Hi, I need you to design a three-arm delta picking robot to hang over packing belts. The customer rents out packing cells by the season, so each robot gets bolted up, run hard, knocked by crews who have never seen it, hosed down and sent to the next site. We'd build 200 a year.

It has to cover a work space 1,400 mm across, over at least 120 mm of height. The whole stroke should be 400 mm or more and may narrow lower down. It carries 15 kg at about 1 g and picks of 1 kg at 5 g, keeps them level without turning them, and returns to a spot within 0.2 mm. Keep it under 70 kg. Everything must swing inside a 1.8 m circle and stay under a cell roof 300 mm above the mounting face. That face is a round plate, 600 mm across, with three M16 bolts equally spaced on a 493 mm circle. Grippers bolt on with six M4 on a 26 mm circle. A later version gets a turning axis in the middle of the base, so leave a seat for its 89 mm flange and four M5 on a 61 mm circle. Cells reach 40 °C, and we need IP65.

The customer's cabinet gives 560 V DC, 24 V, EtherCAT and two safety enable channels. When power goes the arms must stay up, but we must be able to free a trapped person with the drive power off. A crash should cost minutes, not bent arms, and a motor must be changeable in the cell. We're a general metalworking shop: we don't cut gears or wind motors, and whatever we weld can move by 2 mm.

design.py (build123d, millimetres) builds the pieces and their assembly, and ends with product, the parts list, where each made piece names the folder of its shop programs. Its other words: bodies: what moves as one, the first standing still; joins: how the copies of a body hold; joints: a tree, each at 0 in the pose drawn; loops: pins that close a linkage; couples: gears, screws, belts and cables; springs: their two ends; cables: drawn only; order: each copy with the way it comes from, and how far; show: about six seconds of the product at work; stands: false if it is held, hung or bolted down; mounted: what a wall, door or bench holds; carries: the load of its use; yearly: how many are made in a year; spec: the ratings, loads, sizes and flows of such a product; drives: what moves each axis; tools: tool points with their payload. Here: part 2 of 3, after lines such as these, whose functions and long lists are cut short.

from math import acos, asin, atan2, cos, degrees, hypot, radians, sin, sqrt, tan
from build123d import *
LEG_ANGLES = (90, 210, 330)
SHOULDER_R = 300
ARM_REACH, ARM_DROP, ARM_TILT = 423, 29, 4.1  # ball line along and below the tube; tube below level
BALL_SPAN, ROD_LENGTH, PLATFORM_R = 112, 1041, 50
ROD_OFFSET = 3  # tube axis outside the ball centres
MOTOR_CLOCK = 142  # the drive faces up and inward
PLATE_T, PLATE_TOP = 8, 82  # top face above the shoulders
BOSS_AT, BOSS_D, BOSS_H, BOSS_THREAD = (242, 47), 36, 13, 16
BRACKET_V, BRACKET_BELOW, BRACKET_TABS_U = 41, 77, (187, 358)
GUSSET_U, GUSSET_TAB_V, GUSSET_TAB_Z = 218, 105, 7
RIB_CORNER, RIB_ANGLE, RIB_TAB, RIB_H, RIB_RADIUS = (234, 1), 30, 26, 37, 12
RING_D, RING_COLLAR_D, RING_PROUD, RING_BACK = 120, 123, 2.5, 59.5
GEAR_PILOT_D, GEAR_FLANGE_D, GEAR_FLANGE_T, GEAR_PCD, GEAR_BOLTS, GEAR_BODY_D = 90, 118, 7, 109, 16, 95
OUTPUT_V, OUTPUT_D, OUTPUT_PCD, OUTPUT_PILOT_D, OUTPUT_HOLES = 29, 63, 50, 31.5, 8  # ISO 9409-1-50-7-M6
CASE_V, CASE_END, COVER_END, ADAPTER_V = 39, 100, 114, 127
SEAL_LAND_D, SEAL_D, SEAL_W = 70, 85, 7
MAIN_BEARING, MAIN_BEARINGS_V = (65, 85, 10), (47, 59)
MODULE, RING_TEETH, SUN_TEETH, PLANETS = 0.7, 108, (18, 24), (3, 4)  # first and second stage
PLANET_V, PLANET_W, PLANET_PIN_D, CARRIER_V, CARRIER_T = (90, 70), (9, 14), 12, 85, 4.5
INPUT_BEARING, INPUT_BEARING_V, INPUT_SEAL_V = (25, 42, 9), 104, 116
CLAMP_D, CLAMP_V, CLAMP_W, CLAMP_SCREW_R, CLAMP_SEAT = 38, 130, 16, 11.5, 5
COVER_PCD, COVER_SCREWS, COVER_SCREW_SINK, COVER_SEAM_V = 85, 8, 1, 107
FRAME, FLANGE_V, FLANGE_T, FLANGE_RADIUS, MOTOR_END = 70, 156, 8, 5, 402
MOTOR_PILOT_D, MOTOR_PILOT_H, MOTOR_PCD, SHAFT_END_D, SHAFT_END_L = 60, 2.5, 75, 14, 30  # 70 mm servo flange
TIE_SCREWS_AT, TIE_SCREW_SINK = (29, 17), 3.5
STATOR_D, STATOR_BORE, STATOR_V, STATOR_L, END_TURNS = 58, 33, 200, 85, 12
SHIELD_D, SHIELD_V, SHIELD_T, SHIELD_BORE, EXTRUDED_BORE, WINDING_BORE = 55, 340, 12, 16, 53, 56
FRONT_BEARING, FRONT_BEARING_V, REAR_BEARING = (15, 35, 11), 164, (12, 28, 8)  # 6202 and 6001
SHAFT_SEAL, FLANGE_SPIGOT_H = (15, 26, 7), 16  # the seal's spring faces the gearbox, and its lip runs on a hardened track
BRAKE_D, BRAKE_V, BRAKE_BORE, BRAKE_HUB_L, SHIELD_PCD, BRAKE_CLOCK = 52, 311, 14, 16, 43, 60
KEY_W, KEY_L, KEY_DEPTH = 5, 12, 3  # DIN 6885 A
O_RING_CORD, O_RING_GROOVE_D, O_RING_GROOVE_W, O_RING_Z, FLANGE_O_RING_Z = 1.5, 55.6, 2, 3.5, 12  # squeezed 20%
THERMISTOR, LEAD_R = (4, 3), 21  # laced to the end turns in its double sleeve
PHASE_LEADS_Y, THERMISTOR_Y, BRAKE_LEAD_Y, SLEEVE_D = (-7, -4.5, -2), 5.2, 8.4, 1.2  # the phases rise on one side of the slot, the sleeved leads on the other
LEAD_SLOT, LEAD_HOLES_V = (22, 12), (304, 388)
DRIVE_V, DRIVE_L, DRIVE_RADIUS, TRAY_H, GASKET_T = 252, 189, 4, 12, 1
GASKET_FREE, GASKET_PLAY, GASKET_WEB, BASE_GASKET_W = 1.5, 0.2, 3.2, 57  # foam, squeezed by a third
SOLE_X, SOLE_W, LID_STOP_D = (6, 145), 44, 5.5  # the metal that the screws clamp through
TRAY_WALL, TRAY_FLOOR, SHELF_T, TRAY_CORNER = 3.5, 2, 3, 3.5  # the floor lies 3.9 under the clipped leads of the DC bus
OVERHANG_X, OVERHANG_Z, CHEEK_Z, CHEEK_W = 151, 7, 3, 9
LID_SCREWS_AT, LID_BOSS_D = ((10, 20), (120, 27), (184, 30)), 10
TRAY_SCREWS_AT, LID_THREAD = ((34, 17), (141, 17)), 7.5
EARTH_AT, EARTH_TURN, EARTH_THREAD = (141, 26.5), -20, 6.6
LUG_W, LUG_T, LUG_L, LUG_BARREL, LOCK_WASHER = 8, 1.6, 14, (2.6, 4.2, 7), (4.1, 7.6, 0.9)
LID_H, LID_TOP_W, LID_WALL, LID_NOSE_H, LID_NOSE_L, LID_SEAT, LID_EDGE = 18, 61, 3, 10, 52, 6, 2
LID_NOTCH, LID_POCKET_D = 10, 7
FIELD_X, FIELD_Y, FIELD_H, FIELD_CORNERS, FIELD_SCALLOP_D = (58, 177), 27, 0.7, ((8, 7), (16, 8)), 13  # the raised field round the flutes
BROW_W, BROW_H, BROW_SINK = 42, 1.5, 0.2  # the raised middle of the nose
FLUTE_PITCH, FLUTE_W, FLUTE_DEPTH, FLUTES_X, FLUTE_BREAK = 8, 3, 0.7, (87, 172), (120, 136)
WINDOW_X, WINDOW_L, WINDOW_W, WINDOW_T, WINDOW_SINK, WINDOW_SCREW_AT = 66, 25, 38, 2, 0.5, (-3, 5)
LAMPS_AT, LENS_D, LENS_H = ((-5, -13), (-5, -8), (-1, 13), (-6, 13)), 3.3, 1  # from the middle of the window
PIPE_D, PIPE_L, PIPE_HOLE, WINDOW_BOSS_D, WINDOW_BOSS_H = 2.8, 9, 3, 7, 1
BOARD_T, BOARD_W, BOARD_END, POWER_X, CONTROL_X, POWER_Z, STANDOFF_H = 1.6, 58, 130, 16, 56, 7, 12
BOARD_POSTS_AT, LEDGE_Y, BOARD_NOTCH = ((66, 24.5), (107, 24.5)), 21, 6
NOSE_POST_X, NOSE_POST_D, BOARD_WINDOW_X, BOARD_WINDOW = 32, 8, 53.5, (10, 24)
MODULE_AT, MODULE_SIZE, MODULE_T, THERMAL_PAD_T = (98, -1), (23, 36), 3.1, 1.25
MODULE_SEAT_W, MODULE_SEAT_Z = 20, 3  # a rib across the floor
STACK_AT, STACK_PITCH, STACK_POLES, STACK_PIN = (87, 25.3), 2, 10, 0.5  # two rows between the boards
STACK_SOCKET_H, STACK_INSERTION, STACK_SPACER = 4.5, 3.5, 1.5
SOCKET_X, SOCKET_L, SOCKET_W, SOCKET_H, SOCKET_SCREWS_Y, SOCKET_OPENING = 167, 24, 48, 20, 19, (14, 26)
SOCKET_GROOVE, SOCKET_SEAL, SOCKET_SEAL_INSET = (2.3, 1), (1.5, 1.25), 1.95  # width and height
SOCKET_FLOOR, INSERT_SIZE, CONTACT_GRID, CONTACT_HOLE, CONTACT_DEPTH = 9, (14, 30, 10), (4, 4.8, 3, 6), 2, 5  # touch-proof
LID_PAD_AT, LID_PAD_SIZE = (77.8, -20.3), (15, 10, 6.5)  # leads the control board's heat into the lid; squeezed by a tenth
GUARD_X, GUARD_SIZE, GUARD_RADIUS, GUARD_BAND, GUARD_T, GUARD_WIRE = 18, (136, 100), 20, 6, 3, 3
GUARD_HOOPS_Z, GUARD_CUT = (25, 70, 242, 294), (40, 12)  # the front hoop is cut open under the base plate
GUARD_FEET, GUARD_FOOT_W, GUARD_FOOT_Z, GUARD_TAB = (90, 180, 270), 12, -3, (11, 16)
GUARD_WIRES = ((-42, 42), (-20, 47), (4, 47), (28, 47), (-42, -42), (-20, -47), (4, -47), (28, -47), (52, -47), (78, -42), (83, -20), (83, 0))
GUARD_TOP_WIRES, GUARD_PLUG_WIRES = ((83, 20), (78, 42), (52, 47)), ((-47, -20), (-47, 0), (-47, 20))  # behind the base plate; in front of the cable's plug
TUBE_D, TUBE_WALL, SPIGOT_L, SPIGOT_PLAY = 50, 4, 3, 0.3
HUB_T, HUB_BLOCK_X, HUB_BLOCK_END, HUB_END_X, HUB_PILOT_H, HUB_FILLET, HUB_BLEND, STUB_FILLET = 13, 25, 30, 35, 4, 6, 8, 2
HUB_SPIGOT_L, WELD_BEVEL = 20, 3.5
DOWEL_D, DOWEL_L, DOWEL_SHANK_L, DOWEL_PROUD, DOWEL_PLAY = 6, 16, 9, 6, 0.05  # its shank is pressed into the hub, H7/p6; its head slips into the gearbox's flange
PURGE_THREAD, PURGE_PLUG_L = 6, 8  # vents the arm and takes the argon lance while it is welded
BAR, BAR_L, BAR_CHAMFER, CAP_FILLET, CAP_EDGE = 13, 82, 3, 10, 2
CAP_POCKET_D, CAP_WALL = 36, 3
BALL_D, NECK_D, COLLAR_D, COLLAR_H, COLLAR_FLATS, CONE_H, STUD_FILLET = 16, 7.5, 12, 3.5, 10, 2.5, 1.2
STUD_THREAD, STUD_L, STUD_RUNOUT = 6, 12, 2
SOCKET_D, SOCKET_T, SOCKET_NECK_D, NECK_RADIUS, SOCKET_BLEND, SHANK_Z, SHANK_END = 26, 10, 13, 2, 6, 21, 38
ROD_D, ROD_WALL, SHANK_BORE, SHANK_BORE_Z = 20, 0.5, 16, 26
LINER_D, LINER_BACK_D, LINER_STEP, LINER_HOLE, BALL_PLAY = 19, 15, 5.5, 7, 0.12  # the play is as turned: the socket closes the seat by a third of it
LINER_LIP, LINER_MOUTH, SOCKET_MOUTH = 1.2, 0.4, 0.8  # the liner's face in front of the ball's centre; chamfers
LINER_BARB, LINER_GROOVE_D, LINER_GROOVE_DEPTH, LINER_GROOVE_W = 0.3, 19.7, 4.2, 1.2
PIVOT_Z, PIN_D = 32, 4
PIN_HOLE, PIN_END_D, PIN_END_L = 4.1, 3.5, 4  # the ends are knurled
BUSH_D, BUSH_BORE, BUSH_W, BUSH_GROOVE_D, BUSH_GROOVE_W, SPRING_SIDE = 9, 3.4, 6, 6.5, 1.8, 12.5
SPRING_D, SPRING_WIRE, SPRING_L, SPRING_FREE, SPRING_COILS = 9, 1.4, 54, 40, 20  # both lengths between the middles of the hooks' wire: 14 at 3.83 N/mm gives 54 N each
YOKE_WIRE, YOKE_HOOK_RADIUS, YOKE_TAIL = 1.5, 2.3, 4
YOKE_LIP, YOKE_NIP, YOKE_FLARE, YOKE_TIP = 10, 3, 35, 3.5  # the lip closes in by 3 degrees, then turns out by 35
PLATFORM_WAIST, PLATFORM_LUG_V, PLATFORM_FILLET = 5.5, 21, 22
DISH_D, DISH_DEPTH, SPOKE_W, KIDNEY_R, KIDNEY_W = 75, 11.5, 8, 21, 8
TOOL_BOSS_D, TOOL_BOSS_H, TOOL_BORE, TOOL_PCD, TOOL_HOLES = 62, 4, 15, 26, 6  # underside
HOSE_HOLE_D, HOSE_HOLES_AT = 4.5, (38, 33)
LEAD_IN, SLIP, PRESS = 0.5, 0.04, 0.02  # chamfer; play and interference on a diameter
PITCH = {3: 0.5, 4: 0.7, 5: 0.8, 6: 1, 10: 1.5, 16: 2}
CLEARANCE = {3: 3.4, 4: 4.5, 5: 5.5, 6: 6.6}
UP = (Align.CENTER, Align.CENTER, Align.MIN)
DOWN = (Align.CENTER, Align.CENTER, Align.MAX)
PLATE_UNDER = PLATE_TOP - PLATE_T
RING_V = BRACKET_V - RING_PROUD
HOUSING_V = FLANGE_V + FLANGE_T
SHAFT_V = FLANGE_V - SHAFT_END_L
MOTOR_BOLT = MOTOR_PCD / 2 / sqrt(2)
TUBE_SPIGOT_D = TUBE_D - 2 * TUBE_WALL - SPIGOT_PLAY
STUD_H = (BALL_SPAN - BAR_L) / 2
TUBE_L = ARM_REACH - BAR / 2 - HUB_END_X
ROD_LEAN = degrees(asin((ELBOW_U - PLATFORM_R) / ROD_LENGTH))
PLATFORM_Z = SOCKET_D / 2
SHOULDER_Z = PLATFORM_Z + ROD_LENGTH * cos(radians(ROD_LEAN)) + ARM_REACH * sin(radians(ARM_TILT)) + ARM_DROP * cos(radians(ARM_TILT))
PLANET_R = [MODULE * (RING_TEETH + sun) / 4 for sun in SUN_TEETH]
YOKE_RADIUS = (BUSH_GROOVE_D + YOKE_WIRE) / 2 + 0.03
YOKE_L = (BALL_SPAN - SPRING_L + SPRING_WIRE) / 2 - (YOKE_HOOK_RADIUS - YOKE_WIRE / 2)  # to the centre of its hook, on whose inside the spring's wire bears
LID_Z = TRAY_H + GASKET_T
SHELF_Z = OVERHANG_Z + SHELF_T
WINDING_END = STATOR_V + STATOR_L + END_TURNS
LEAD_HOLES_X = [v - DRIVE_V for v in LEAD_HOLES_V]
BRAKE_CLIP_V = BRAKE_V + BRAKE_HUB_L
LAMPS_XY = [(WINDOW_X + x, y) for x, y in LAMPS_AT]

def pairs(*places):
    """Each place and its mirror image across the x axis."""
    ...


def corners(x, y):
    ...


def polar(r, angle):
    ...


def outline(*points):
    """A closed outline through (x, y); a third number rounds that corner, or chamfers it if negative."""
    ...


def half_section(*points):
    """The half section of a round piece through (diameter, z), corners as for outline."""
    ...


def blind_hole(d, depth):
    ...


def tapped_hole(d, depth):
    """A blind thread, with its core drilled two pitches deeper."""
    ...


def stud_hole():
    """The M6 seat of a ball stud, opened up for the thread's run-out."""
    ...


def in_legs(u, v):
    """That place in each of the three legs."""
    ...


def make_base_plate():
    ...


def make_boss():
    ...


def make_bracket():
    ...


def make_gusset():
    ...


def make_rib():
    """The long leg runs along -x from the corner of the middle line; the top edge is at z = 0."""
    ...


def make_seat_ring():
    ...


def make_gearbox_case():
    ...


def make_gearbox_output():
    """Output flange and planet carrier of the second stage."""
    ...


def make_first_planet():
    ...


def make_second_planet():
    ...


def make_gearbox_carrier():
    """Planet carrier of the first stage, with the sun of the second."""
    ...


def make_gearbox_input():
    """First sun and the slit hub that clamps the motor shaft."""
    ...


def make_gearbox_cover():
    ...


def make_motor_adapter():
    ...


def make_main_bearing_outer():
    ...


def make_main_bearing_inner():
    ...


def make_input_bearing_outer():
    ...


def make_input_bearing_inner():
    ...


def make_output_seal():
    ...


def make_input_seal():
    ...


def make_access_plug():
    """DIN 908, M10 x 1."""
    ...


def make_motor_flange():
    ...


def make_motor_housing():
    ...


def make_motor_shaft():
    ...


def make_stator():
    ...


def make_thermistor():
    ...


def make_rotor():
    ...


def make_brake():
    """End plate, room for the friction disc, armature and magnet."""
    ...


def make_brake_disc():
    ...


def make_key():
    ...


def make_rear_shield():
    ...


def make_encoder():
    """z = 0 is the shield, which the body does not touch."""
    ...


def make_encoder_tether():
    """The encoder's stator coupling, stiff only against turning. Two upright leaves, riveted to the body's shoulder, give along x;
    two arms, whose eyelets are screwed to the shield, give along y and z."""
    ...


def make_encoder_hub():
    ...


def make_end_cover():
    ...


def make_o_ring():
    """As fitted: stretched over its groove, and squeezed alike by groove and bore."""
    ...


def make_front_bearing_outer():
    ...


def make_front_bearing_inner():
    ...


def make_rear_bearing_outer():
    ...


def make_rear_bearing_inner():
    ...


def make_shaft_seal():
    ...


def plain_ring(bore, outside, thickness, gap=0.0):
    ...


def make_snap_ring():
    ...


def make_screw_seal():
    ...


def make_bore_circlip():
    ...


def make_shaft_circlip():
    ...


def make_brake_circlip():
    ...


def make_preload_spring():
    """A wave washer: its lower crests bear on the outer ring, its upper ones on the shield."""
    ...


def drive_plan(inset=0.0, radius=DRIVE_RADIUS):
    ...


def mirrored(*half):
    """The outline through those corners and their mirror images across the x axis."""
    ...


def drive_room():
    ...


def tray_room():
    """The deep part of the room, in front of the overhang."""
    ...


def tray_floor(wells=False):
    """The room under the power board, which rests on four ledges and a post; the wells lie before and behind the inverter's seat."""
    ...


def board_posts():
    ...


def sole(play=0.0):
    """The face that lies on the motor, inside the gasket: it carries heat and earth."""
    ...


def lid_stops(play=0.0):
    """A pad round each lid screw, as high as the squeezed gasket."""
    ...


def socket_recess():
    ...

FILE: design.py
def make_drive_base():
    with BuildPart() as base:
        extrude(drive_plan(), TRAY_H)
        extrude(sole(), GASKET_T, dir=(0, 0, -1))
        extrude(lid_stops(), LID_Z, dir=(0, 0, 1))
        for floor, z in ((drive_room(), SHELF_Z), (tray_room(), POWER_Z), (tray_floor(), MODULE_SEAT_Z), (tray_floor(wells=True), TRAY_FLOOR)):
            extrude(Plane.XY.offset(z) * floor, TRAY_H, dir=(0, 0, 1), mode=Mode.SUBTRACT)
        with Locations((OVERHANG_X, 0)):  # the overhang behind the motor
            Box(DRIVE_L, FRAME, CHEEK_Z, align=(Align.MIN, Align.CENTER, Align.MIN), mode=Mode.SUBTRACT)
        extrude(socket_recess(), OVERHANG_Z, mode=Mode.SUBTRACT)
        with BuildSketch():
            with Locations((SOCKET_X, 0)):
                RectangleRounded(*SOCKET_OPENING, TRAY_CORNER)
            with Locations(*[(x, 0) for x in LEAD_HOLES_X]):
                SlotOverall(*LEAD_SLOT, rotation=90)
            with Locations(*pairs(*TRAY_SCREWS_AT)):
                Circle(CLEARANCE[4] / 2)
            with Locations(*pairs((SOCKET_X, SOCKET_SCREWS_Y))):
                Circle(CLEARANCE[3] / 2)
            with Locations(*board_posts()):  # M3
                Circle(3 / 2)
        extrude(amount=TRAY_H, both=True, mode=Mode.SUBTRACT)
        with Locations((0, 0, LID_Z)), Locations(*pairs(*LID_SCREWS_AT)):
            tapped_hole(3, LID_THREAD)
        with Locations((*EARTH_AT, SHELF_Z)):
            tapped_hole(4, EARTH_THREAD)
    return base.part


def base_gasket_blank():
    length = MOTOR_END - DRIVE_V
    with BuildSketch() as blank:
        with Locations((length / 2, 0)):
            RectangleRounded(length - 1, BASE_GASKET_W, DRIVE_RADIUS)
        add(sole(GASKET_PLAY), mode=Mode.SUBTRACT)
    return blank.sketch


def make_base_gasket():
    with BuildPart() as gasket:
        extrude(base_gasket_blank(), GASKET_FREE, dir=(0, 0, 1))
    return gasket.part


def lid_gasket_blank():
    with BuildSketch() as blank:
        add(drive_plan())
        add(drive_room(), mode=Mode.SUBTRACT)
        with Locations(*pairs(*LID_SCREWS_AT[:2])):
            Circle(LID_STOP_D / 2 + GASKET_PLAY + GASKET_WEB)
        add(lid_stops(GASKET_PLAY), mode=Mode.SUBTRACT)
    return blank.sketch


def make_lid_gasket():
    with BuildPart() as gasket:
        extrude(lid_gasket_blank(), GASKET_FREE, dir=(0, 0, 1))
    return gasket.part


def lid_body(wall=0.0):
    """The lid's crown, or with wall the room under it: drafted flanks and a nose that curves down to the front."""
    top, inset = LID_H - wall, (FRAME - LID_TOP_W) / 2
    with BuildPart() as body:
        with BuildSketch():
            add(drive_plan(wall + 0.5 * bool(wall), DRIVE_RADIUS))
        with BuildSketch(Plane.XY.offset(top)):
            with Locations((DRIVE_L / 2, 0)):
                RectangleRounded(DRIVE_L - 2 * wall - 2 - bool(wall), FRAME - 2 * wall - 2 * inset * top / LID_H - bool(wall), DRIVE_RADIUS)
        loft(ruled=True)
        with BuildSketch(Plane.XZ):
            with BuildLine():
                nose = TangentArc((LID_NOSE_L, top), (-1, LID_NOSE_H - wall), tangent=(-1, 0))
                Polyline(nose @ 1, (-1, top + 1), (LID_NOSE_L, top + 1), nose @ 0)
            make_face()
        extrude(amount=FRAME, both=True, mode=Mode.SUBTRACT)
        crown = [f for f in body.faces() if f.normal_at().Z > 0.9]
        rim = [e for f in crown for e in f.edges() if sum(e.is_same(other) for g in crown for other in g.edges()) == 1]
        fillet(rim, LID_EDGE)
    return body.part


def lid_field():
    """The raised field on the crown, with cut corners and a scallop round each middle screw."""
    (front, rear), ((a, b), (c, e)) = FIELD_X, FIELD_CORNERS
    with BuildSketch() as field:
        add(mirrored((front, FIELD_Y - b, 3), (front + a, FIELD_Y, 10), (rear - c, FIELD_Y, 20), (rear, FIELD_Y - e, 3)))
        with Locations(*pairs(LID_SCREWS_AT[1])):
            Circle(FIELD_SCALLOP_D / 2, mode=Mode.SUBTRACT)
    return field.sketch


def lid_brow():
    """From the side: the middle of the nose falls less than its flanks."""
    with BuildSketch(Plane.XZ) as brow:
        with BuildLine():
            top = TangentArc((LID_NOSE_L, LID_H - BROW_SINK), (1, LID_NOSE_H + BROW_H + 0.5), tangent=(-1, 0))
            Polyline(top @ 1, (1, LID_SEAT), (LID_NOSE_L, LID_SEAT), top @ 0)
        make_face()
        fillet(brow.vertices().group_by(Axis.X)[0].sort_by_distance((0, LID_H, LID_H))[0], LID_EDGE)
    return brow.sketch


def creases(part):
    """The edges at which two faces meet at an angle."""
    faces = {}
    for face in part.faces():
        for edge in face.edges():
            faces.setdefault(edge, []).append(face)
    return [edge for edge, both in faces.items() if both[0].normal_at(edge @ 0.5).get_angle(both[-1].normal_at(edge @ 0.5)) > 20]


def lid_casting():
    """The lid before its screw seats, window seat and holes are cut."""
    draft, (x3, y3) = 2, LID_SCREWS_AT[2]
    rows = [FLUTE_PITCH * k for k in range(-2, 3)]
    flutes = [(*FLUTES_X, y) for y in (rows[0], rows[-1])] + [(a, b, y) for y in rows[1:-1] for a, b in ((FLUTES_X[0], FLUTE_BREAK[0]), (FLUTE_BREAK[1], FLUTES_X[1]))]
    with BuildPart() as room:
        add(lid_body(LID_WALL))
        with BuildSketch():  # a lug under each screw
            with Locations(*pairs((LID_SCREWS_AT[0][0] - 5, LID_SCREWS_AT[0][1] + 8), (LID_SCREWS_AT[1][0], LID_SCREWS_AT[1][1] + 8))):
                SlotOverall(LID_BOSS_D + 16, LID_BOSS_D, rotation=90)
            with Locations(*pairs((LID_SCREWS_AT[0][0] - 5, LID_SCREWS_AT[0][1] + 8), (x3 + 3, y3 + 3))):
                RectangleRounded(2 * LID_BOSS_D, LID_BOSS_D + 16, LID_BOSS_D / 2 - 1)
        extrude(amount=LID_H, taper=-draft, mode=Mode.SUBTRACT)
        fillet([e for e in creases(room.part) if e.center().Z > 0.1], LID_WALL / 2)
    with BuildPart() as lid:
        add(lid_body())
        extrude(lid_brow(), BROW_W / 2, both=True)
        extrude(Plane.XY.offset(LID_H) * lid_field(), FIELD_H, dir=(0, 0, 1))
        add(room.part, mode=Mode.SUBTRACT)
        with Locations((WINDOW_X + WINDOW_SCREW_AT[0], WINDOW_SCREW_AT[1], LID_H - LID_WALL)):
            Cone(WINDOW_BOSS_D / 2, WINDOW_BOSS_D / 2 + 1.5 * WINDOW_BOSS_H, WINDOW_BOSS_H, align=DOWN)
        with BuildSketch(Plane.XY.offset(LID_H + FIELD_H)):
            for a, b, y in flutes:
                with Locations(((a + b) / 2, y)):
                    SlotOverall(b - a, FLUTE_W)
        extrude(amount=-FLUTE_DEPTH, taper=30, mode=Mode.SUBTRACT)
    return lid.part


def make_drive_lid():
    with BuildPart() as lid:
        add(lid_casting())
        with BuildSketch(Plane.XY.offset(LID_SEAT)):
            with Locations(*pairs(*LID_SCREWS_AT[:2])):
                Circle(LID_POCKET_D / 2)
            with Locations(*pairs((DRIVE_L, FRAME / 2))):
                RectangleRounded(2 * LID_NOTCH, 2 * LID_NOTCH, TRAY_CORNER)
        extrude(amount=LID_H, mode=Mode.SUBTRACT)
        with BuildSketch(Plane.XY.offset(LID_H - WINDOW_SINK)):
            with Locations((WINDOW_X, 0)):
                RectangleRounded(WINDOW_L + 0.4, WINDOW_W + 0.4, 2.2)
        extrude(amount=WINDOW_T, mode=Mode.SUBTRACT)
        with BuildSketch():
            with Locations(*pairs(*LID_SCREWS_AT)):
                Circle(CLEARANCE[3] / 2)
            with Locations((WINDOW_X + WINDOW_SCREW_AT[0], WINDOW_SCREW_AT[1])):  # M3
                Circle(3 / 2)
            with Locations(*LAMPS_XY):
                Circle(PIPE_HOLE / 2)
        extrude(amount=LID_H, mode=Mode.SUBTRACT)
    return lid.part


def window_blank():
    with BuildSketch() as blank:
        RectangleRounded(WINDOW_L, WINDOW_W, 2)
        with Locations(WINDOW_SCREW_AT):
            Circle(CLEARANCE[3] / 2, mode=Mode.SUBTRACT)
        with Locations(*LAMPS_AT):
            Circle(PIPE_HOLE / 2, mode=Mode.SUBTRACT)
    return blank.sketch


def make_status_window():
    with BuildPart() as window:
        extrude(window_blank(), WINDOW_T, dir=(0, 0, 1))
    return window.part


def make_light_pipe():
    """Hangs from its lens, at z = 0."""
    with BuildPart() as pipe:
        revolve(half_section((0, -PIPE_L), (PIPE_D, -PIPE_L, -0.3), (PIPE_D, 0), (LENS_D, 0), (LENS_D, LENS_H, 0.9 * LENS_H), (0, LENS_H)), Axis.Z)
    return pipe.part


def board_blank(start, posts):
    """A board from x = start, notched for the lid's middle screws."""
    x, y = LID_SCREWS_AT[1]
    half = [(start, BOARD_W / 2, 2), (x - BOARD_NOTCH, BOARD_W / 2, 1), (x - BOARD_NOTCH, y - BOARD_NOTCH, 3), (BOARD_END, y - BOARD_NOTCH, 2)]
    with BuildSketch() as blank:
        add(mirrored(*half))
        with Locations(*posts):
            Circle(3.2 / 2, mode=Mode.SUBTRACT)
    return blank.sketch


def power_board_blank():
    with BuildSketch() as blank:
        add(board_blank(POWER_X, board_posts()))
        with Locations((BOARD_WINDOW_X, 0)):  # the motor's plugs come up through it
            RectangleRounded(*BOARD_WINDOW, 2, mode=Mode.SUBTRACT)
    return blank.sketch


def make_power_board():
    with BuildPart() as board:
        extrude(power_board_blank(), BOARD_T, dir=(0, 0, 1))
    return board.part


def control_board_blank():
    return board_blank(CONTROL_X, pairs(*BOARD_POSTS_AT))


def make_control_board():
    with BuildPart() as board:
        extrude(control_board_blank(), BOARD_T, dir=(0, 0, 1))
    return board.part


def make_inverter_module():
    with BuildPart() as module:
        Box(*MODULE_SIZE, MODULE_T, align=UP)
        chamfer(module.edges().filter_by(Axis.Z), 1)
    return module.part


def stack_pins():
    with BuildSketch() as pins:
        with GridLocations(STACK_PITCH, STACK_PITCH, STACK_POLES, 2):
            Rectangle(STACK_PIN, STACK_PIN)
    return pins.sketch


def make_stacking_header():
    """Stands on the power board: long pins in two spacers."""
    mouth = STANDOFF_H - STACK_SOCKET_H
    with BuildPart() as header:
        with Locations((0, 0, 0), (0, 0, mouth - STACK_SPACER - LEAD_IN)):
            Box(STACK_POLES * STACK_PITCH, 2 * STACK_PITCH, STACK_SPACER, align=UP)
        extrude(stack_pins(), mouth + STACK_INSERTION, dir=(0, 0, 1))
    return header.part


def make_stacking_socket():
    """Hangs under the control board."""
    with BuildPart() as socket:
        Box(STACK_POLES * STACK_PITCH, 2 * STACK_PITCH, STACK_SOCKET_H, align=DOWN)
        extrude(Plane.XY.offset(-STACK_SOCKET_H) * stack_pins(), STACK_INSERTION + LEAD_IN, dir=(0, 0, 1), mode=Mode.SUBTRACT)
    return socket.part


def make_thermal_pad():
    with BuildPart() as pad:
        Box(*MODULE_SIZE, THERMAL_PAD_T)
    return pad.part


def make_lid_pad():
    with BuildPart() as pad:
        Box(*LID_PAD_SIZE)
    return pad.part


def make_earth_lug():
    """A tube, pressed flat at one end; the wire leaves along x."""
    bore, outside, length = LUG_BARREL
    with BuildPart() as lug:
        with BuildSketch():
            Circle(LUG_W / 2)
            Rectangle(LUG_L - length + 1, outside, align=(Align.MIN, Align.CENTER))
            Circle(4.3 / 2, mode=Mode.SUBTRACT)
        extrude(amount=LUG_T)
        with Locations(Location((LUG_L, 0, outside / 2 + 0.1), (0, 90, 0))):
            Cylinder(outside / 2, length, align=DOWN)
            blind_hole(bore, length - 1)
    return lug.part


def make_standoff():
    with BuildPart() as standoff:
        with BuildSketch():
            RegularPolygon(5.5 / 2, 6, major_radius=False)
        extrude(amount=STANDOFF_H)
        Cylinder(3 / 2, 6, align=DOWN)
        with Locations((0, 0, STANDOFF_H)):
            blind_hole(3, 7)
    return standoff.part


def socket_track(width):
    """A band round the socket's flange, outside its screws."""
    with BuildSketch() as band:
        for inset, mode in ((SOCKET_SEAL_INSET - width / 2, Mode.ADD), (SOCKET_SEAL_INSET + width / 2, Mode.SUBTRACT)):
            RectangleRounded(SOCKET_L - 2 * inset, SOCKET_W - 2 * inset, 5 - inset, mode=mode)
    return band.sketch


def make_socket_seal():
    with BuildPart() as seal:
        extrude(socket_track(SOCKET_SEAL[0]), SOCKET_SEAL[1])
    return seal.part


def make_hybrid_socket():
    """Hangs from z = 0: flange, shell, collar and the locking lever."""
    lever = [(-7, -1, 3), (-7, -9, 3), (2, -9, 1.5), (2, -14, 1.5), (-6, -14, 3), (-6, -22, 3), (12, -21), (24, -25, 2), (26, -13, 2), (8, -1, 2)]
    with BuildPart() as socket:
        with BuildSketch():
            RectangleRounded(SOCKET_L, SOCKET_W, 5)
        extrude(amount=-6)
        with BuildSketch():
            RectangleRounded(SOCKET_L - 4, SOCKET_W - 12, 7)
        extrude(amount=-SOCKET_H)
        with BuildSketch(Plane.XY.offset(-10)):
            RectangleRounded(SOCKET_L, SOCKET_W - 4, 8)
        extrude(amount=-7)
        for x in (SOCKET_L / 2, -SOCKET_L / 2 - 1.5):
            extrude(Plane.YZ.offset(x) * outline(*lever), 1.5, dir=(1, 0, 0))
        extrude(Plane.YZ * outline((12, -21), (31, -30), (31.5, -28.5), (13, -19.5)), SOCKET_L / 2 + 1, dir=(1, 0, 0), both=True)
        with BuildSketch(Plane.XY.offset(-SOCKET_H)):  # the mouth for the cable's plug
            RectangleRounded(SOCKET_L - 7, SOCKET_W - 15, 5.5)
        extrude(amount=SOCKET_H - SOCKET_FLOOR, mode=Mode.SUBTRACT)
        with Locations(*pairs((0, SOCKET_SCREWS_Y))):
            blind_hole(3, 5.5)
        extrude(socket_track(SOCKET_GROOVE[0]), -SOCKET_GROOVE[1], mode=Mode.SUBTRACT)
    return socket.part


def make_socket_insert():
    """The insulator in the socket's mouth. Each female contact begins at the bottom of a hole that no finger enters; the contacts are left off."""
    *plan, height = INSERT_SIZE
    with BuildPart() as insert:
        with BuildSketch():
            RectangleRounded(*plan, 4)
        extrude(amount=height)
        chamfer(insert.edges().group_by(Axis.Z)[0], LEAD_IN)
        with Locations(Plane.XY.reverse()), GridLocations(*CONTACT_GRID):
            blind_hole(CONTACT_HOLE, CONTACT_DEPTH)
    return insert.part


# ================================================================ touch guard
def guard_hoop():
    length, width = GUARD_SIZE
    with BuildSketch() as hoop:
        with Locations((GUARD_X, 0)):
            RectangleRounded(length, width, GUARD_RADIUS)
            RectangleRounded(length - 2 * GUARD_BAND, width - 2 * GUARD_BAND, GUARD_RADIUS - GUARD_BAND, mode=Mode.SUBTRACT)
    return hoop.sketch


def guard_front():
    """The front hoop, with a tab for each foot."""
    with BuildSketch() as front:
        add(guard_hoop())
        with Locations(GUARD_CUT):
            Rectangle(*GUARD_SIZE, align=(Align.MIN, Align.MIN), mode=Mode.SUBTRACT)
        with Locations(*[Rot(0, 0, turn) * Pos(FRAME / 2 + 1, 0) for turn in GUARD_FEET]):
            Rectangle(*GUARD_TAB, align=(Align.MIN, Align.CENTER))
    return front.sketch


def guard_end():
    """The rear hoop, with bars across it."""
    with BuildSketch() as end:
        add(guard_hoop())
        with Locations(*pairs((GUARD_X, 10), (GUARD_X, 30))):
            Rectangle(GUARD_SIZE[0] - GUARD_BAND, 4)
    return end.sketch


def make_touch_guard():
    """Wires welded into laser-cut hoops; three feet are screwed to the sides of the motor flange."""
    front, second, third, end = GUARD_HOOPS_Z
    with BuildPart() as guard:
        for hoop, z in ((guard_front(), front), (guard_hoop(), second), (guard_hoop(), third), (guard_end(), end)):
            extrude(Plane.XY.offset(z) * hoop, GUARD_T, dir=(0, 0, 1))
        for spots, start, stop in ((GUARD_WIRES, front, end), (GUARD_TOP_WIRES, second, end), (GUARD_PLUG_WIRES, front, third)):
            with Locations(*[(x, y, start + 1) for x, y in spots]):
                Cylinder(GUARD_WIRE / 2, stop - start, align=UP)
        with Locations(*[Rot(0, 0, turn) * Pos(FRAME / 2, 0, GUARD_FOOT_Z) for turn in GUARD_FEET]):
            Box(GUARD_T, GUARD_FOOT_W, front + 1 - GUARD_FOOT_Z, align=(Align.MIN, Align.CENTER, Align.MIN))
        with Locations(*[Rot(0, 0, turn) * Location((FRAME / 2 + GUARD_T, 0, FLANGE_T / 2), (0, 90, 0)) for turn in GUARD_FEET]):
            blind_hole(CLEARANCE[4], 2 * GUARD_T)
    return guard.part


# ================================================================ upper arm
def hub_plate():
    with BuildSketch() as plate:
        Circle(OUTPUT_D / 2)
        Rectangle(HUB_BLOCK_END, TUBE_D, align=(Align.MIN, Align.CENTER))
        with Locations((HUB_BLOCK_END, 0)):
            Rectangle(OUTPUT_D, OUTPUT_D, align=(Align.MIN, Align.CENTER), mode=Mode.SUBTRACT)
        fillet(plate.vertices().filter_by(lambda v: 0 < v.X < HUB_BLOCK_END - 1), HUB_FILLET)
    return plate.sketch


def output_holes():
    return [polar(OUTPUT_PCD / 2, 360 / OUTPUT_HOLES * k) for k in range(1, OUTPUT_HOLES)]


def hub_bolts():
    """The stub covers the two holes beside the dowel."""
    return output_holes()[1:-1]


def hub_casting(stock=0.0):
    """z along the shoulder axis, x along the tube; stock lies on the faces that are milled."""
    with BuildPart() as hub:
        extrude(Plane.XY.offset(OUTPUT_V + stock) * hub_plate(), HUB_T + 2 * stock, dir=(0, 0, -1))
        with BuildSketch(Plane.YZ.offset(HUB_BLOCK_X - stock)):
            Circle(TUBE_D / 2)
            Rectangle(TUBE_D, OUTPUT_V + stock, align=(Align.CENTER, Align.MIN))
        extrude(amount=HUB_END_X - HUB_BLOCK_X + 2 * stock)
        with BuildSketch(Plane.XZ):
            with Locations((HUB_BLOCK_X - stock, OUTPUT_V - HUB_T - stock)):
                Rectangle(HUB_BLEND, HUB_BLEND, align=(Align.MAX, Align.MAX))
                with Locations((-HUB_BLEND, -HUB_BLEND)):
                    Circle(HUB_BLEND, mode=Mode.SUBTRACT)
        extrude(amount=TUBE_D / 2, both=True)
        with BuildSketch():  # the block runs out into the round stub
            add(outline((HUB_BLOCK_END, TUBE_D / 2, STUB_FILLET), (TUBE_D, TUBE_D / 2), (TUBE_D, TUBE_D), (HUB_BLOCK_END, TUBE_D)))
        revolve(axis=Axis.X, revolution_arc=180, mode=Mode.SUBTRACT)
        with Locations(Plane.YZ.offset(HUB_END_X)):
            Cylinder(TUBE_SPIGOT_D / 2 + stock / 2, HUB_SPIGOT_L + stock, align=UP)
        with Locations((0, 0, OUTPUT_V)):
            Cylinder((OUTPUT_PILOT_D - SLIP) / 2 + stock, HUB_PILOT_H + stock, align=UP)
        if stock:
            fillet([face.inner_wires()[0].edge() for face in hub.faces() if face.inner_wires()], stock)
    return hub.part


def purge_seat():
    """On the back of the stub, on the tube's axis."""
    return Location((HUB_BLOCK_X, 0, 0), (0, -90, 0))


def make_arm_hub():
    with BuildPart() as hub:
        add(hub_casting())
        chamfer(hub.edges().group_by(Axis.X)[-1] + hub.edges().group_by(Axis.Z)[-1], LEAD_IN)
        with Locations(purge_seat()):
            blind_hole(PURGE_THREAD, PURGE_PLUG_L + 2)
            blind_hole(PURGE_THREAD - PITCH[PURGE_THREAD], TUBE_D)
        with Locations((0, 0, OUTPUT_V)):
            with Locations(*hub_bolts()):
                blind_hole(CLEARANCE[6], HUB_T)
            with Locations((OUTPUT_PCD / 2, 0)):
                CounterSinkHole(DOWEL_D / 2, DOWEL_D / 2 + LEAD_IN, DOWEL_L - DOWEL_PROUD, 90)
    return hub.part


def make_arm_tube():
    with BuildPart() as tube:
        with BuildSketch():
            Circle(TUBE_D / 2)
            Circle(TUBE_D / 2 - TUBE_WALL, mode=Mode.SUBTRACT)
        extrude(amount=TUBE_L)
        chamfer(tube.edges().group_by(Axis.Z)[0].sort_by(SortBy.RADIUS)[-1], WELD_BEVEL)
    return tube.part


def cap_outline(half):
    """The tube's end, blended into the cross-bar below it."""
    r, top = TUBE_D / 2, BAR / 2 - ARM_DROP
    y = top + CAP_FILLET
    x = sqrt((r + CAP_FILLET) ** 2 - y ** 2)
    touch = r / (r + CAP_FILLET)
    with BuildSketch() as cap:
        with BuildLine():
            ThreePointArc((x * touch, y * touch), (0, r), (-x * touch, y * touch))
            for side in (1, -1):
                TangentArc((side * x, top), (side * x * touch, y * touch), tangent=(-side, 0))
            Polyline((x, top), (half, top), (half, top - BAR), (-half, top - BAR), (-half, top), (-x, top))
        make_face()
    return cap.sketch


def cap_casting(stock=0.0):
    """z along the tube, from its end; y up; stock lies on the faces that are milled."""
    low = -ARM_DROP - BAR / 2
    with BuildPart() as cap:
        extrude(Plane.XY.offset(-stock) * cap_outline(BAR_L / 2 + stock), BAR + stock, dir=(0, 0, 1))
        chamfer(cap.edges().group_by(Axis.Z)[-1].filter_by(lambda e: abs(e.center().X) < BAR_L / 2), CAP_EDGE)
        with BuildSketch(Plane.YZ):
            with Locations((low, BAR)):
                RegularPolygon(BAR_CHAMFER, 4)
            with Locations((low, -stock)):
                RegularPolygon(BAR_CHAMFER + stock, 4)
        extrude(amount=BAR_L, both=True, mode=Mode.SUBTRACT)
        Cylinder(TUBE_SPIGOT_D / 2 + stock / 2, SPIGOT_L + stock, align=DOWN)
        if stock:
            fillet([face.inner_wires()[0].edge() for face in cap.faces() if face.inner_wires()], stock)
        with Locations((0, 0, BAR - CAP_WALL)):
            blind_hole(CAP_POCKET_D, 2 * BAR)
        fillet(cap.faces().filter_by(Axis.Z).sort_by(Axis.Z)[-2].edges(), CAP_WALL)
    return cap.part


def make_elbow_cap():
    with BuildPart() as cap:
        add(cap_casting())
        chamfer(cap.edges().group_by(Axis.Z)[0].sort_by(SortBy.RADIUS)[-1], LEAD_IN)
        with Locations(*cap_stud_seats()):
            stud_hole()
    return cap.part


def cap_stud_seats():
    return [Location((side * BAR_L / 2, -ARM_DROP, BAR / 2), (0, side * 90, 0)) for side in (1, -1)]


def stud_section():
    """z = 0 is the face that seats."""
    r, neck = BALL_D / 2, NECK_D / 2
    under = STUD_H - sqrt(r ** 2 - neck ** 2)
    with BuildSketch(Plane.XZ) as section:
        with BuildLine():
            Polyline((0, STUD_H + r), (0, -STUD_L), (STUD_THREAD / 2 - 0.7, -STUD_L), (STUD_THREAD / 2, 0.7 - STUD_L), (STUD_THREAD / 2, 0), (COLLAR_D / 2, 0),
                     (COLLAR_D / 2, COLLAR_H), (neck, COLLAR_H + CONE_H), (neck, under))
            ThreePointArc((neck, under), (r, STUD_H), (0, STUD_H + r))
        make_face()
        fillet(section.vertices().filter_by(lambda v: abs(v.X - neck) < 0.01), STUD_FILLET)
    return section.sketch


def make_ball_stud():
    with BuildPart() as stud:
        revolve(stud_section(), Axis.Z)
        with Locations((COLLAR_FLATS, 0), (-COLLAR_FLATS, 0)):
            Box(COLLAR_FLATS, COLLAR_D, COLLAR_H + CONE_H, align=UP, mode=Mode.SUBTRACT)
    return stud.part


# ================================================================ forearm
def socket_section():
    """On the tube's axis; z = 0 is level with the ball's centre."""
    r, neck, spigot, end = SOCKET_D / 2, SOCKET_NECK_D / 2, (ROD_D - SPIGOT_PLAY) / 2 - ROD_WALL, SHANK_END + SPIGOT_L
    under = sqrt(r ** 2 - neck ** 2)
    with BuildSketch(Plane.XZ) as section:
        with BuildLine():
            ThreePointArc((0, -r), (r, 0), (neck, under))
            Polyline((neck, under), (neck, SHANK_Z - 6), (ROD_D / 2, SHANK_Z), (ROD_D / 2, SHANK_END), (spigot, SHANK_END), (spigot, end - LEAD_IN), (spigot - LEAD_IN, end),
                     (SHANK_BORE / 2, end), (SHANK_BORE / 2, SHANK_BORE_Z), (0, SHANK_BORE_Z - SHANK_BORE / 2 * tan(radians(20))), (0, -r))
        make_face()
        fillet(section.vertices().filter_by(lambda v: abs(v.X - neck) < 0.01), NECK_RADIUS)
    return section.sketch


def socket_flats():
    with BuildSketch(Plane.XZ) as flats:
        with Locations(*[(side * (SOCKET_T + SOCKET_D) / 2, SHANK_Z - SOCKET_D - 1) for side in (1, -1)]):
            RectangleRounded(SOCKET_D, 2 * SOCKET_D, SOCKET_BLEND)
    return flats.sketch

def make_socket():
    """A ring, open at the back; the ball comes from -x."""
    with BuildPart() as socket:
        revolve(socket_section(), Axis.Z)
        extrude(socket_flats(), SOCKET_D, both=True, mode=Mode.SUBTRACT)
        with Locations(Location((-SOCKET_T / 2, 0, 0), (0, -90, 0))):
            blind_hole(LINER_BACK_D, SOCKET_T)
            blind_hole(LINER_D, SOCKET_T / 2 - ROD_OFFSET + LINER_STEP)
            Cone(LINER_D / 2, LINER_D / 2 + SOCKET_MOUTH, SOCKET_MOUTH, align=DOWN, mode=Mode.SUBTRACT)
            with Locations((0, 0, -LINER_GROOVE_DEPTH)):
                blind_hole(LINER_GROOVE_D, LINER_GROOVE_W)
        with Locations(Location((-ROD_OFFSET, 0, PIVOT_Z), (90, 0, 0))):
            Hole(PIN_HOLE / 2)
    return socket.part


def make_forearm_tube():
    with BuildPart() as tube:
        with BuildSketch():
            Circle(ROD_D / 2)
            Circle(ROD_D / 2 - ROD_WALL, mode=Mode.SUBTRACT)
        extrude(amount=ROD_LENGTH - 2 * SHANK_END)
    return tube.part


def liner_section():
    """About the ball's centre; z runs to the back of the socket. A short cylinder carries the seat on past the equator; a barb holds the liner in when the rod comes off."""
    r, back = (BALL_D + BALL_PLAY) / 2, ROD_OFFSET + SOCKET_T / 2
    outer, tail, hole = LINER_D / 2 + PRESS, LINER_BACK_D / 2 - 0.05, LINER_HOLE / 2
    barb, crest = back - SOCKET_T + LINER_GROOVE_DEPTH + 0.1, LINER_D / 2 + LINER_BARB
    equator, pole = (r, 0), (hole, sqrt(r ** 2 - hole ** 2))
    with BuildSketch(Plane.XZ) as section:
        with BuildLine():
            Polyline(equator, (r, LINER_MOUTH - LINER_LIP), (r + LINER_MOUTH, -LINER_LIP), (outer, -LINER_LIP), (outer, barb), (crest, barb), (crest, barb + LINER_BARB),
                     (outer, barb + LINER_GROOVE_W - 0.2), (outer, LINER_STEP - LEAD_IN), (outer - LEAD_IN, LINER_STEP), (tail, LINER_STEP), (tail, back), (hole, back), pole)
            TangentArc(equator, pole, tangent=(0, 1))
        make_face()
    return section.sketch


def make_liner():
    with BuildPart() as liner:
        revolve(liner_section(), Axis.Z)
    return liner.part


def pin_section():
    """z = 0 is the middle; a shoulder at each side of the socket's shank stops a bush."""
    shoulder, end = ROD_D / 2, ROD_D / 2 + PIN_END_L
    return half_section((0, -end), (PIN_END_D, -end, -0.3), (PIN_END_D, -shoulder), (PIN_D, -shoulder), (PIN_D, shoulder), (PIN_END_D, shoulder), (PIN_END_D, end, -0.3), (0, end))


def make_spring_pin():
    with BuildPart() as pin:
        revolve(pin_section(), Axis.Z)
    return pin.part


def bush_section():
    """A closed cap, from its open end at z = 0; the yoke turns in its groove."""
    near, far = (SPRING_SIDE - ROD_D / 2 + side * BUSH_GROOVE_W / 2 for side in (-1, 1))
    depth = PIN_END_L + 0.3
    return half_section((BUSH_BORE, 0, -0.1), (BUSH_D, 0, -0.4), (BUSH_D, near), (BUSH_GROOVE_D, near), (BUSH_GROOVE_D, far), (BUSH_D, far), (BUSH_D, BUSH_W), (0, BUSH_W),
                        (0, depth + BUSH_BORE / 2 * tan(radians(20))), (BUSH_BORE, depth))


def make_spring_bush():
    with BuildPart() as bush:
        revolve(bush_section(), Axis.Z)
    return bush.part


def yoke_leg():
    """Slope and length of the yoke's long straight."""
    slope = -degrees(asin((YOKE_RADIUS - YOKE_HOOK_RADIUS) / YOKE_L))
    return slope, YOKE_L * cos(radians(slope))


def yoke_path():
    """A wire hook that clips over the bush at the origin from the side; the spring hangs in its narrow end, on +x."""
    slope, leg = yoke_leg()
    heading = Vector(*polar(1, slope))
    start = Vector(YOKE_L, 0) + Vector(*polar(YOKE_HOOK_RADIUS, slope - 90)) - heading * YOKE_TAIL
    with BuildLine() as path:
        tail = Line(start, start + heading * YOKE_TAIL)
        hook = JernArc(tail @ 1, heading, YOKE_HOOK_RADIUS, 180)
        back = Line(hook @ 1, hook @ 1 - heading * leg)
        eye = JernArc(back @ 1, -heading, YOKE_RADIUS, 180 + YOKE_NIP)
        lip = Line(eye @ 1, eye @ 1 + eye % 1 * YOKE_LIP)
        flare = JernArc(lip @ 1, lip % 1, YOKE_HOOK_RADIUS, -YOKE_FLARE)
        Line(flare @ 1, flare @ 1 + flare % 1 * YOKE_TIP)
    return path.wire(), start, heading


def make_yoke():
    path, start, heading = yoke_path()
    with BuildPart() as yoke:
        with BuildSketch(Plane(start, z_dir=heading)):
            Circle(YOKE_WIRE / 2)
        sweep(path=path)
    return yoke.part


def make_spring():
    return plain_ring(SPRING_D - 2 * SPRING_WIRE, SPRING_D, SPRING_L)


# ================================================================ platform
def platform_outline():
    side, half = PLATFORM_R + BAR / 2, BAR_L / 2
    waist = side - PLATFORM_WAIST
    lobe = [(side, -half, 1), (side, -PLATFORM_LUG_V - 4, 6), (waist, -PLATFORM_LUG_V + 4, 8), (waist, PLATFORM_LUG_V - 4, 8), (side, PLATFORM_LUG_V + 4, 6), (side, half, 1),
            (half * tan(radians(30)), half, PLATFORM_FILLET)]
    return outline(*[(*in_legs(u, v)[k], radius) for k in range(3) for u, v, radius in lobe])


def kidneys():
    """The windows between the three spokes that carry the tool flange."""
    span = 60 - degrees(asin((SPOKE_W + KIDNEY_W) / 2 / KIDNEY_R))
    with BuildSketch() as windows:
        for leg in LEG_ANGLES:
            SlotArc(CenterArc((0, 0), KIDNEY_R, leg - span, 2 * span, mode=Mode.PRIVATE), KIDNEY_W)
    return windows.sketch


def make_platform():
    """z = 0 is the plane of the balls."""
    top, side = BAR / 2, PLATFORM_R + BAR / 2
    with BuildPart() as platform:
        extrude(platform_outline(), top, dir=(0, 0, 1), both=True)
        with Locations((0, 0, -top)):
            Cylinder(TOOL_BOSS_D / 2, TOOL_BOSS_H, align=DOWN)
        chamfer(platform.edges().group_by(Axis.Z)[0], LEAD_IN)
        with Locations((0, 0, top)):
            Cone(DISH_D / 2 - DISH_DEPTH, DISH_D / 2, DISH_DEPTH, align=DOWN, mode=Mode.SUBTRACT)
        with Locations(*[Rot(0, 0, leg) * Pos(side, 0, top) * Rot(0, 45, 0) for leg in LEG_ANGLES]):
            Box(BAR_CHAMFER * sqrt(2), BAR_L + 2, BAR_CHAMFER * sqrt(2), mode=Mode.SUBTRACT)
        with BuildSketch():
            Circle(TOOL_BORE / 2)
            add(kidneys())
            with PolarLocations(TOOL_PCD / 2, TOOL_HOLES, LEG_ANGLES[0]):  # M4, for the gripper
                Circle(4 / 2)
            with Locations(*[at for u, v in pairs(HOSE_HOLES_AT) for at in in_legs(u, v)]):
                Circle(HOSE_HOLE_D / 2)
        extrude(amount=BAR, both=True, mode=Mode.SUBTRACT)
        with Locations(*platform_stud_seats()):
            stud_hole()
    return platform.part


def platform_stud_seats():
    return [Rot(0, 0, leg) * Location((PLATFORM_R, side * BAR_L / 2, 0), (-side * 90, 0, 0)) for leg in LEG_ANGLES for side in (1, -1)]


# ================================================================ fasteners
def shank(d, length):
    return half_section((0, -length), (d, -length, -0.12 * d), (d, 0), (0, 0))


def cap_screw(d, length):
    """ISO 4762."""
    head, key = {3: (5.5, 2.5), 4: (7, 3), 5: (8.5, 4)}[d]
    with BuildPart() as screw:
        revolve(shank(d, length), Axis.Z)
        revolve(half_section((0, 0), (head, 0), (head, d, -0.1 * d), (0, d)), Axis.Z)
        with BuildSketch(Plane.XY.offset(d)):
            RegularPolygon(key / 2, 6, major_radius=False)
        extrude(amount=-0.55 * d, mode=Mode.SUBTRACT)
    return screw.part


def button_screw(d, length):
    """ISO 7380."""
    head, height, key = {3: (5.7, 1.65, 2), 4: (7.6, 2.2, 2.5)}[d]
    with BuildPart() as screw:
        revolve(shank(d, length), Axis.Z)
        revolve(half_section((0, 0), (head, 0), (head, height, 0.8 * height), (0, height)), Axis.Z)
        with BuildSketch(Plane.XY.offset(height)):
            RegularPolygon(key / 2, 6, major_radius=False)
        extrude(amount=-0.6 * height, mode=Mode.SUBTRACT)
    return screw.part


def hexagon(flats, height):
    with BuildPart() as head:
        with BuildSketch():
            RegularPolygon(flats / 2, 6, major_radius=False)
        extrude(amount=height)
        revolve(half_section((0, 0), (1.16 * flats, 0, -0.07 * flats), (1.16 * flats, height, -0.07 * flats), (0, height)), Axis.Z, mode=Mode.INTERSECT)
    return head.part


def hex_bolt(d, length):
    """ISO 4017."""
    with BuildPart() as bolt:
        add(hexagon(*{5: (8, 3.5), 6: (10, 4)}[d]))
        revolve(shank(d, length), Axis.Z)
    return bolt.part


def make_nut():
    """ISO 7040, M5, with a nylon insert."""
    with BuildPart() as nut:
        add(hexagon(8, 4.7))
        with Locations((0, 0, 4.7)):
            Cone(7.5 / 2, 6.4 / 2, 1.5, align=UP)
        Hole(5 / 2)
    return nut.part


def make_hub_dowel():
    """A stepped dowel pin, standing on its shank."""
    tight, loose = DOWEL_D + PRESS, DOWEL_D - DOWEL_PLAY
    with BuildPart() as pin:
        revolve(half_section((0, 0), (tight, 0, -LEAD_IN), (tight, DOWEL_SHANK_L), (loose, DOWEL_SHANK_L), (loose, DOWEL_L, -LEAD_IN), (0, DOWEL_L)), Axis.Z)
    return pin.part


def grub_screw(d, length):
    """ISO 4026."""
    with BuildPart() as screw:
        revolve(shank(d, length), Axis.Z)
        with BuildSketch():
            RegularPolygon(d / 4, 6, major_radius=False)
        extrude(amount=-0.4 * length, mode=Mode.SUBTRACT)
    return screw.part


def make_set_screw():
    return grub_screw(3, 5)


def make_purge_plug():
    return grub_screw(PURGE_THREAD, PURGE_PLUG_L)


# ================================================================ places
FLIP, SIDEWAYS = Rot(180, 0, 0), Rot(0, 90, 0)
legs = [Rot(0, 0, angle) for angle in LEG_ANGLES]
shoulders = [leg * Pos(SHOULDER_R, 0, SHOULDER_Z) for leg in legs]
axles = [shoulder * Rot(-90, 0, 0) for shoulder in shoulders]  # z along v
motors = [axle * Rot(0, 0, -MOTOR_CLOCK) for axle in axles]
outputs = [axle * Rot(0, 0, ARM_TILT) for axle in axles]
drives = [motor * Location(Plane((FRAME / 2 + GASKET_T, 0, DRIVE_V), x_dir=(0, 0, 1), z_dir=(1, 0, 0))) for motor in motors]
caps = [output * Location(Plane((HUB_END_X + TUBE_L, 0, 0), x_dir=(0, 0, -1), z_dir=(1, 0, 0))) * Rot(0, 0, 180) for output in outputs]
forearms = [leg * Pos(PLATFORM_R, 0, PLATFORM_Z) * Rot(0, ROD_LEAN, 0) for leg in legs]  # z along the rods, y along the ball line
rods = [forearm * Pos(0, side * (BALL_SPAN / 2 + ROD_OFFSET), 0) * Rot(0, 0, side * 90) for forearm in forearms for side in (1, -1)]  # x outward
sockets = [rod * end for rod in rods for end in (Pos(), Pos(0, 0, ROD_LENGTH) * FLIP)]
pivots = [socket * Location((-ROD_OFFSET, 0, PIVOT_Z), (90, 0, 0)) for socket in sockets]
springs = [forearm * Location(Plane((side * SPRING_SIDE, 0, z), x_dir=(0, 1, 0), z_dir=(1, 0, 0)))
           for forearm in forearms for z in (PIVOT_Z, ROD_LENGTH - PIVOT_Z) for side in (1, -1)]  # x along the spring
yokes = [spring * Rot(0, 0, turn) * Pos(-BALL_SPAN / 2, 0, 0) for spring in springs for turn in (180, 0)]
lugs = [drive * Pos(*EARTH_AT, SHELF_Z) * Rot(0, 0, EARTH_TURN) for drive in drives]


def on(frames, *places):
    """Each of the places in each of the frames."""
    return [frame * place for frame in frames for place in places]


def at(z, spots=((0, 0),), turn=Pos()):
    return [Pos(x, y, z) * turn for x, y in spots]


def ring_of(count, r, start=0.0):
    return [polar(r, start + 360 / count * k) for k in range(count)]


if __name__ == "__main__":
    base_plate, boss, bracket, gusset, rib, seat_ring = make_base_plate(), make_boss(), make_bracket(), make_gusset(), make_rib(), make_seat_ring()
    case, output, carrier, gear_input = make_gearbox_case(), make_gearbox_output(), make_gearbox_carrier(), make_gearbox_input()
    first_planet, second_planet, gear_cover, adapter, access_plug = make_first_planet(), make_second_planet(), make_gearbox_cover(), make_motor_adapter(), make_access_plug()
    main_outer, main_inner, input_outer, input_inner = make_main_bearing_outer(), make_main_bearing_inner(), make_input_bearing_outer(), make_input_bearing_inner()
    output_seal, input_seal, shaft_seal, screw_seal = make_output_seal(), make_input_seal(), make_shaft_seal(), make_screw_seal()
    o_ring, snap_ring, thermistor, socket_seal, thermal_pad, earth_lug = make_o_ring(), make_snap_ring(), make_thermistor(), make_socket_seal(), make_thermal_pad(), make_earth_lug()
    flange, housing, shaft, shield, end_cover = make_motor_flange(), make_motor_housing(), make_motor_shaft(), make_rear_shield(), make_end_cover()
    stator, rotor, brake, brake_disc, key, encoder, encoder_hub = make_stator(), make_rotor(), make_brake(), make_brake_disc(), make_key(), make_encoder(), make_encoder_hub()
    front_outer, front_inner, rear_outer, rear_inner = make_front_bearing_outer(), make_front_bearing_inner(), make_rear_bearing_outer(), make_rear_bearing_inner()
    bore_circlip, shaft_circlip, brake_circlip, preload_spring, set_screw = make_bore_circlip(), make_shaft_circlip(), make_brake_circlip(), make_preload_spring(), make_set_screw()
    drive_base, drive_lid, base_gasket, lid_gasket, window = make_drive_base(), make_drive_lid(), make_base_gasket(), make_lid_gasket(), make_status_window()
    power_board, control_board, module, standoff, hybrid_socket = make_power_board(), make_control_board(), make_inverter_module(), make_standoff(), make_hybrid_socket()
    stack_header, stack_socket, light_pipe = make_stacking_header(), make_stacking_socket(), make_light_pipe()
    tether, socket_insert, lid_pad, purge_plug = make_encoder_tether(), make_socket_insert(), make_lid_pad(), make_purge_plug()
    touch_guard = make_touch_guard()
    hub, arm_tube, cap, stud, platform = make_arm_hub(), make_arm_tube(), make_elbow_cap(), make_ball_stud(), make_platform()
    socket, forearm_tube, liner, bush, yoke, spring = make_socket(), make_forearm_tube(), make_liner(), make_spring_bush(), make_yoke(), make_spring()
    ring_bolt, nut, hub_bolt, hub_dowel, spring_pin = hex_bolt(5, 35), make_nut(), hex_bolt(6, 20), make_hub_dowel(), make_spring_pin()
    m3x8, m3x12, m3x16, m4x8, m4x10, m4x20, m4x60, m5x16, m5x20 = (cap_screw(*size) for size in ((3, 8), (3, 12), (3, 16), (4, 8), (4, 10), (4, 20), (4, 60), (5, 16), (5, 20)))
    button_m3x5, button_m3x6, button_m4x8, button_m4x10 = (button_screw(*size) for size in ((3, 5), (3, 6), (4, 8), (4, 10)))
    earth_washer, lock_washer = plain_ring(4.3, 9, 0.8), plain_ring(*LOCK_WASHER, gap=10)
    clamp_v, shield_back = CLAMP_V + CLAMP_W / 2, SHIELD_V + SHIELD_T

    assembly = Compound(children=[
        Pos(0, 0, SHOULDER_Z + PLATE_UNDER) * base_plate,  # Base plate
        *[place * boss for place in on(legs, Pos(*BOSS_AT, SHOULDER_Z + PLATE_TOP))],  # Boss
        *[place * bracket for place in on(shoulders, Location((0, BRACKET_V + PLATE_T, 0), (90, 0, 0)))],  # Bracket
        *[place * gusset for place in on(legs, Pos(GUSSET_U - PLATE_T / 2, BRACKET_V + PLATE_T, SHOULDER_Z) * Location(Plane.YZ))],  # Gusset
        *[place * rib for place in on(legs, Pos(*RIB_CORNER, SHOULDER_Z + PLATE_UNDER) * Rot(0, 0, RIB_ANGLE))],  # Rib
        *[place * seat_ring for place in on(motors, *at(RING_V))],  # Seat ring
        *[place * ring_bolt for place in on(motors, *at(RING_V, ring_of(GEAR_BOLTS, GEAR_PCD / 2), FLIP))],  # Gearbox bolt
        *[place * nut for place in on(motors, *at(RING_BACK + GEAR_FLANGE_T, ring_of(GEAR_BOLTS, GEAR_PCD / 2)))],  # Gearbox nut

        *[place * case for place in motors],  # Gearbox case
        *[place * gear_cover for place in motors],  # Gearbox cover
        *[place * m4x20 for place in on(motors, *at(COVER_END - COVER_SCREW_SINK, ring_of(COVER_SCREWS, COVER_PCD / 2, 180 / COVER_SCREWS)))],  # Gearbox cover screw
        *[place * adapter for place in motors],  # Motor adapter
        *[place * output for place in outputs],  # Gearbox output
        *[place * carrier for place in motors],  # Gearbox carrier
        *[place * gear_input for place in motors],  # Gearbox input
        *[place * first_planet for place in on(motors, *at(PLANET_V[0], ring_of(PLANETS[0], PLANET_R[0])))],  # First planet
        *[place * second_planet for place in on(outputs, *at(PLANET_V[1], ring_of(PLANETS[1], PLANET_R[1])))],  # Second planet
        *[place * main_outer for place in on(motors, *[Pos(0, 0, v) for v in MAIN_BEARINGS_V])],  # Output bearing outer ring
        *[place * main_inner for place in on(motors, *[Pos(0, 0, v) for v in MAIN_BEARINGS_V])],  # Output bearing inner ring
        *[place * input_outer for place in on(motors, *at(INPUT_BEARING_V))],  # Input bearing outer ring
        *[place * input_inner for place in on(motors, *at(INPUT_BEARING_V))],  # Input bearing inner ring
        *[place * output_seal for place in on(motors, *at(CASE_V))],  # Output seal
        *[place * input_seal for place in on(motors, *at(INPUT_SEAL_V + SEAL_W, turn=FLIP))],  # Input seal
        *[place * m5x16 for place in on(motors, Pos(CLAMP_SEAT, CLAMP_SCREW_R, clamp_v) * SIDEWAYS)],  # Clamp screw
        *[place * access_plug for place in on(motors, Pos(FRAME / 2 - 2, CLAMP_SCREW_R, clamp_v) * SIDEWAYS)],  # Access plug

        *[place * flange for place in on(motors, *at(FLANGE_V))],  # Motor flange
        *[place * o_ring for place in on(motors, *at(FLANGE_V + FLANGE_O_RING_Z))],  # Flange O-ring
        *[place * m5x20 for place in on(motors, *at(HOUSING_V, corners(MOTOR_BOLT, MOTOR_BOLT)))],  # Motor screw
        *[place * m3x12 for place in on(motors, *at(FLANGE_V + TIE_SCREW_SINK, corners(*TIE_SCREWS_AT), FLIP))],  # Flange screw
        *[place * earth_washer for place in on(motors, Pos(FRAME / 2, 0, FLANGE_V + FLANGE_T / 2) * SIDEWAYS)],  # Earth washer
        *[place * m4x8 for place in on(motors, Pos(FRAME / 2 + 0.8, 0, FLANGE_V + FLANGE_T / 2) * SIDEWAYS)],  # Earth screw
        *[place * housing for place in on(motors, *at(HOUSING_V))],  # Motor housing
        *[place * stator for place in on(motors, *at(STATOR_V))],  # Stator
        *[place * thermistor for place in on(motors, Pos(LEAD_R, -THERMISTOR_Y, WINDING_END))],  # Thermistor
        *[place * rotor for place in on(motors, *at(STATOR_V))],  # Rotor
        *[place * shaft for place in on(motors, *at(SHAFT_V))],  # Motor shaft
        *[place * shaft_seal for place in on(motors, *at(FLANGE_V - MOTOR_PILOT_H + SHAFT_SEAL[2], turn=FLIP))],  # Shaft seal
        *[place * front_outer for place in on(motors, *at(FRONT_BEARING_V))],  # Front bearing outer ring
        *[place * front_inner for place in on(motors, *at(FRONT_BEARING_V))],  # Front bearing inner ring
        *[place * bore_circlip for place in on(motors, *at(FRONT_BEARING_V + FRONT_BEARING[2] + 0.05))],  # Bore circlip
        *[place * shaft_circlip for place in on(motors, *at(FRONT_BEARING_V - 1.05))],  # Shaft circlip
        *[place * brake for place in on(motors, *at(BRAKE_V))],  # Brake
        *[place * brake_disc for place in on(motors, *at(BRAKE_V))],  # Brake disc
        *[place * key for place in on(motors, Pos(BRAKE_BORE / 2 - KEY_DEPTH, 0, BRAKE_V + BRAKE_HUB_L / 2) * SIDEWAYS)],  # Brake key
        *[place * brake_circlip for place in on(motors, *at(BRAKE_CLIP_V + 0.05))],  # Brake circlip
        *[place * m3x16 for place in on(motors, *at(shield_back, ring_of(3, SHIELD_PCD / 2, BRAKE_CLOCK)))],  # Brake screw
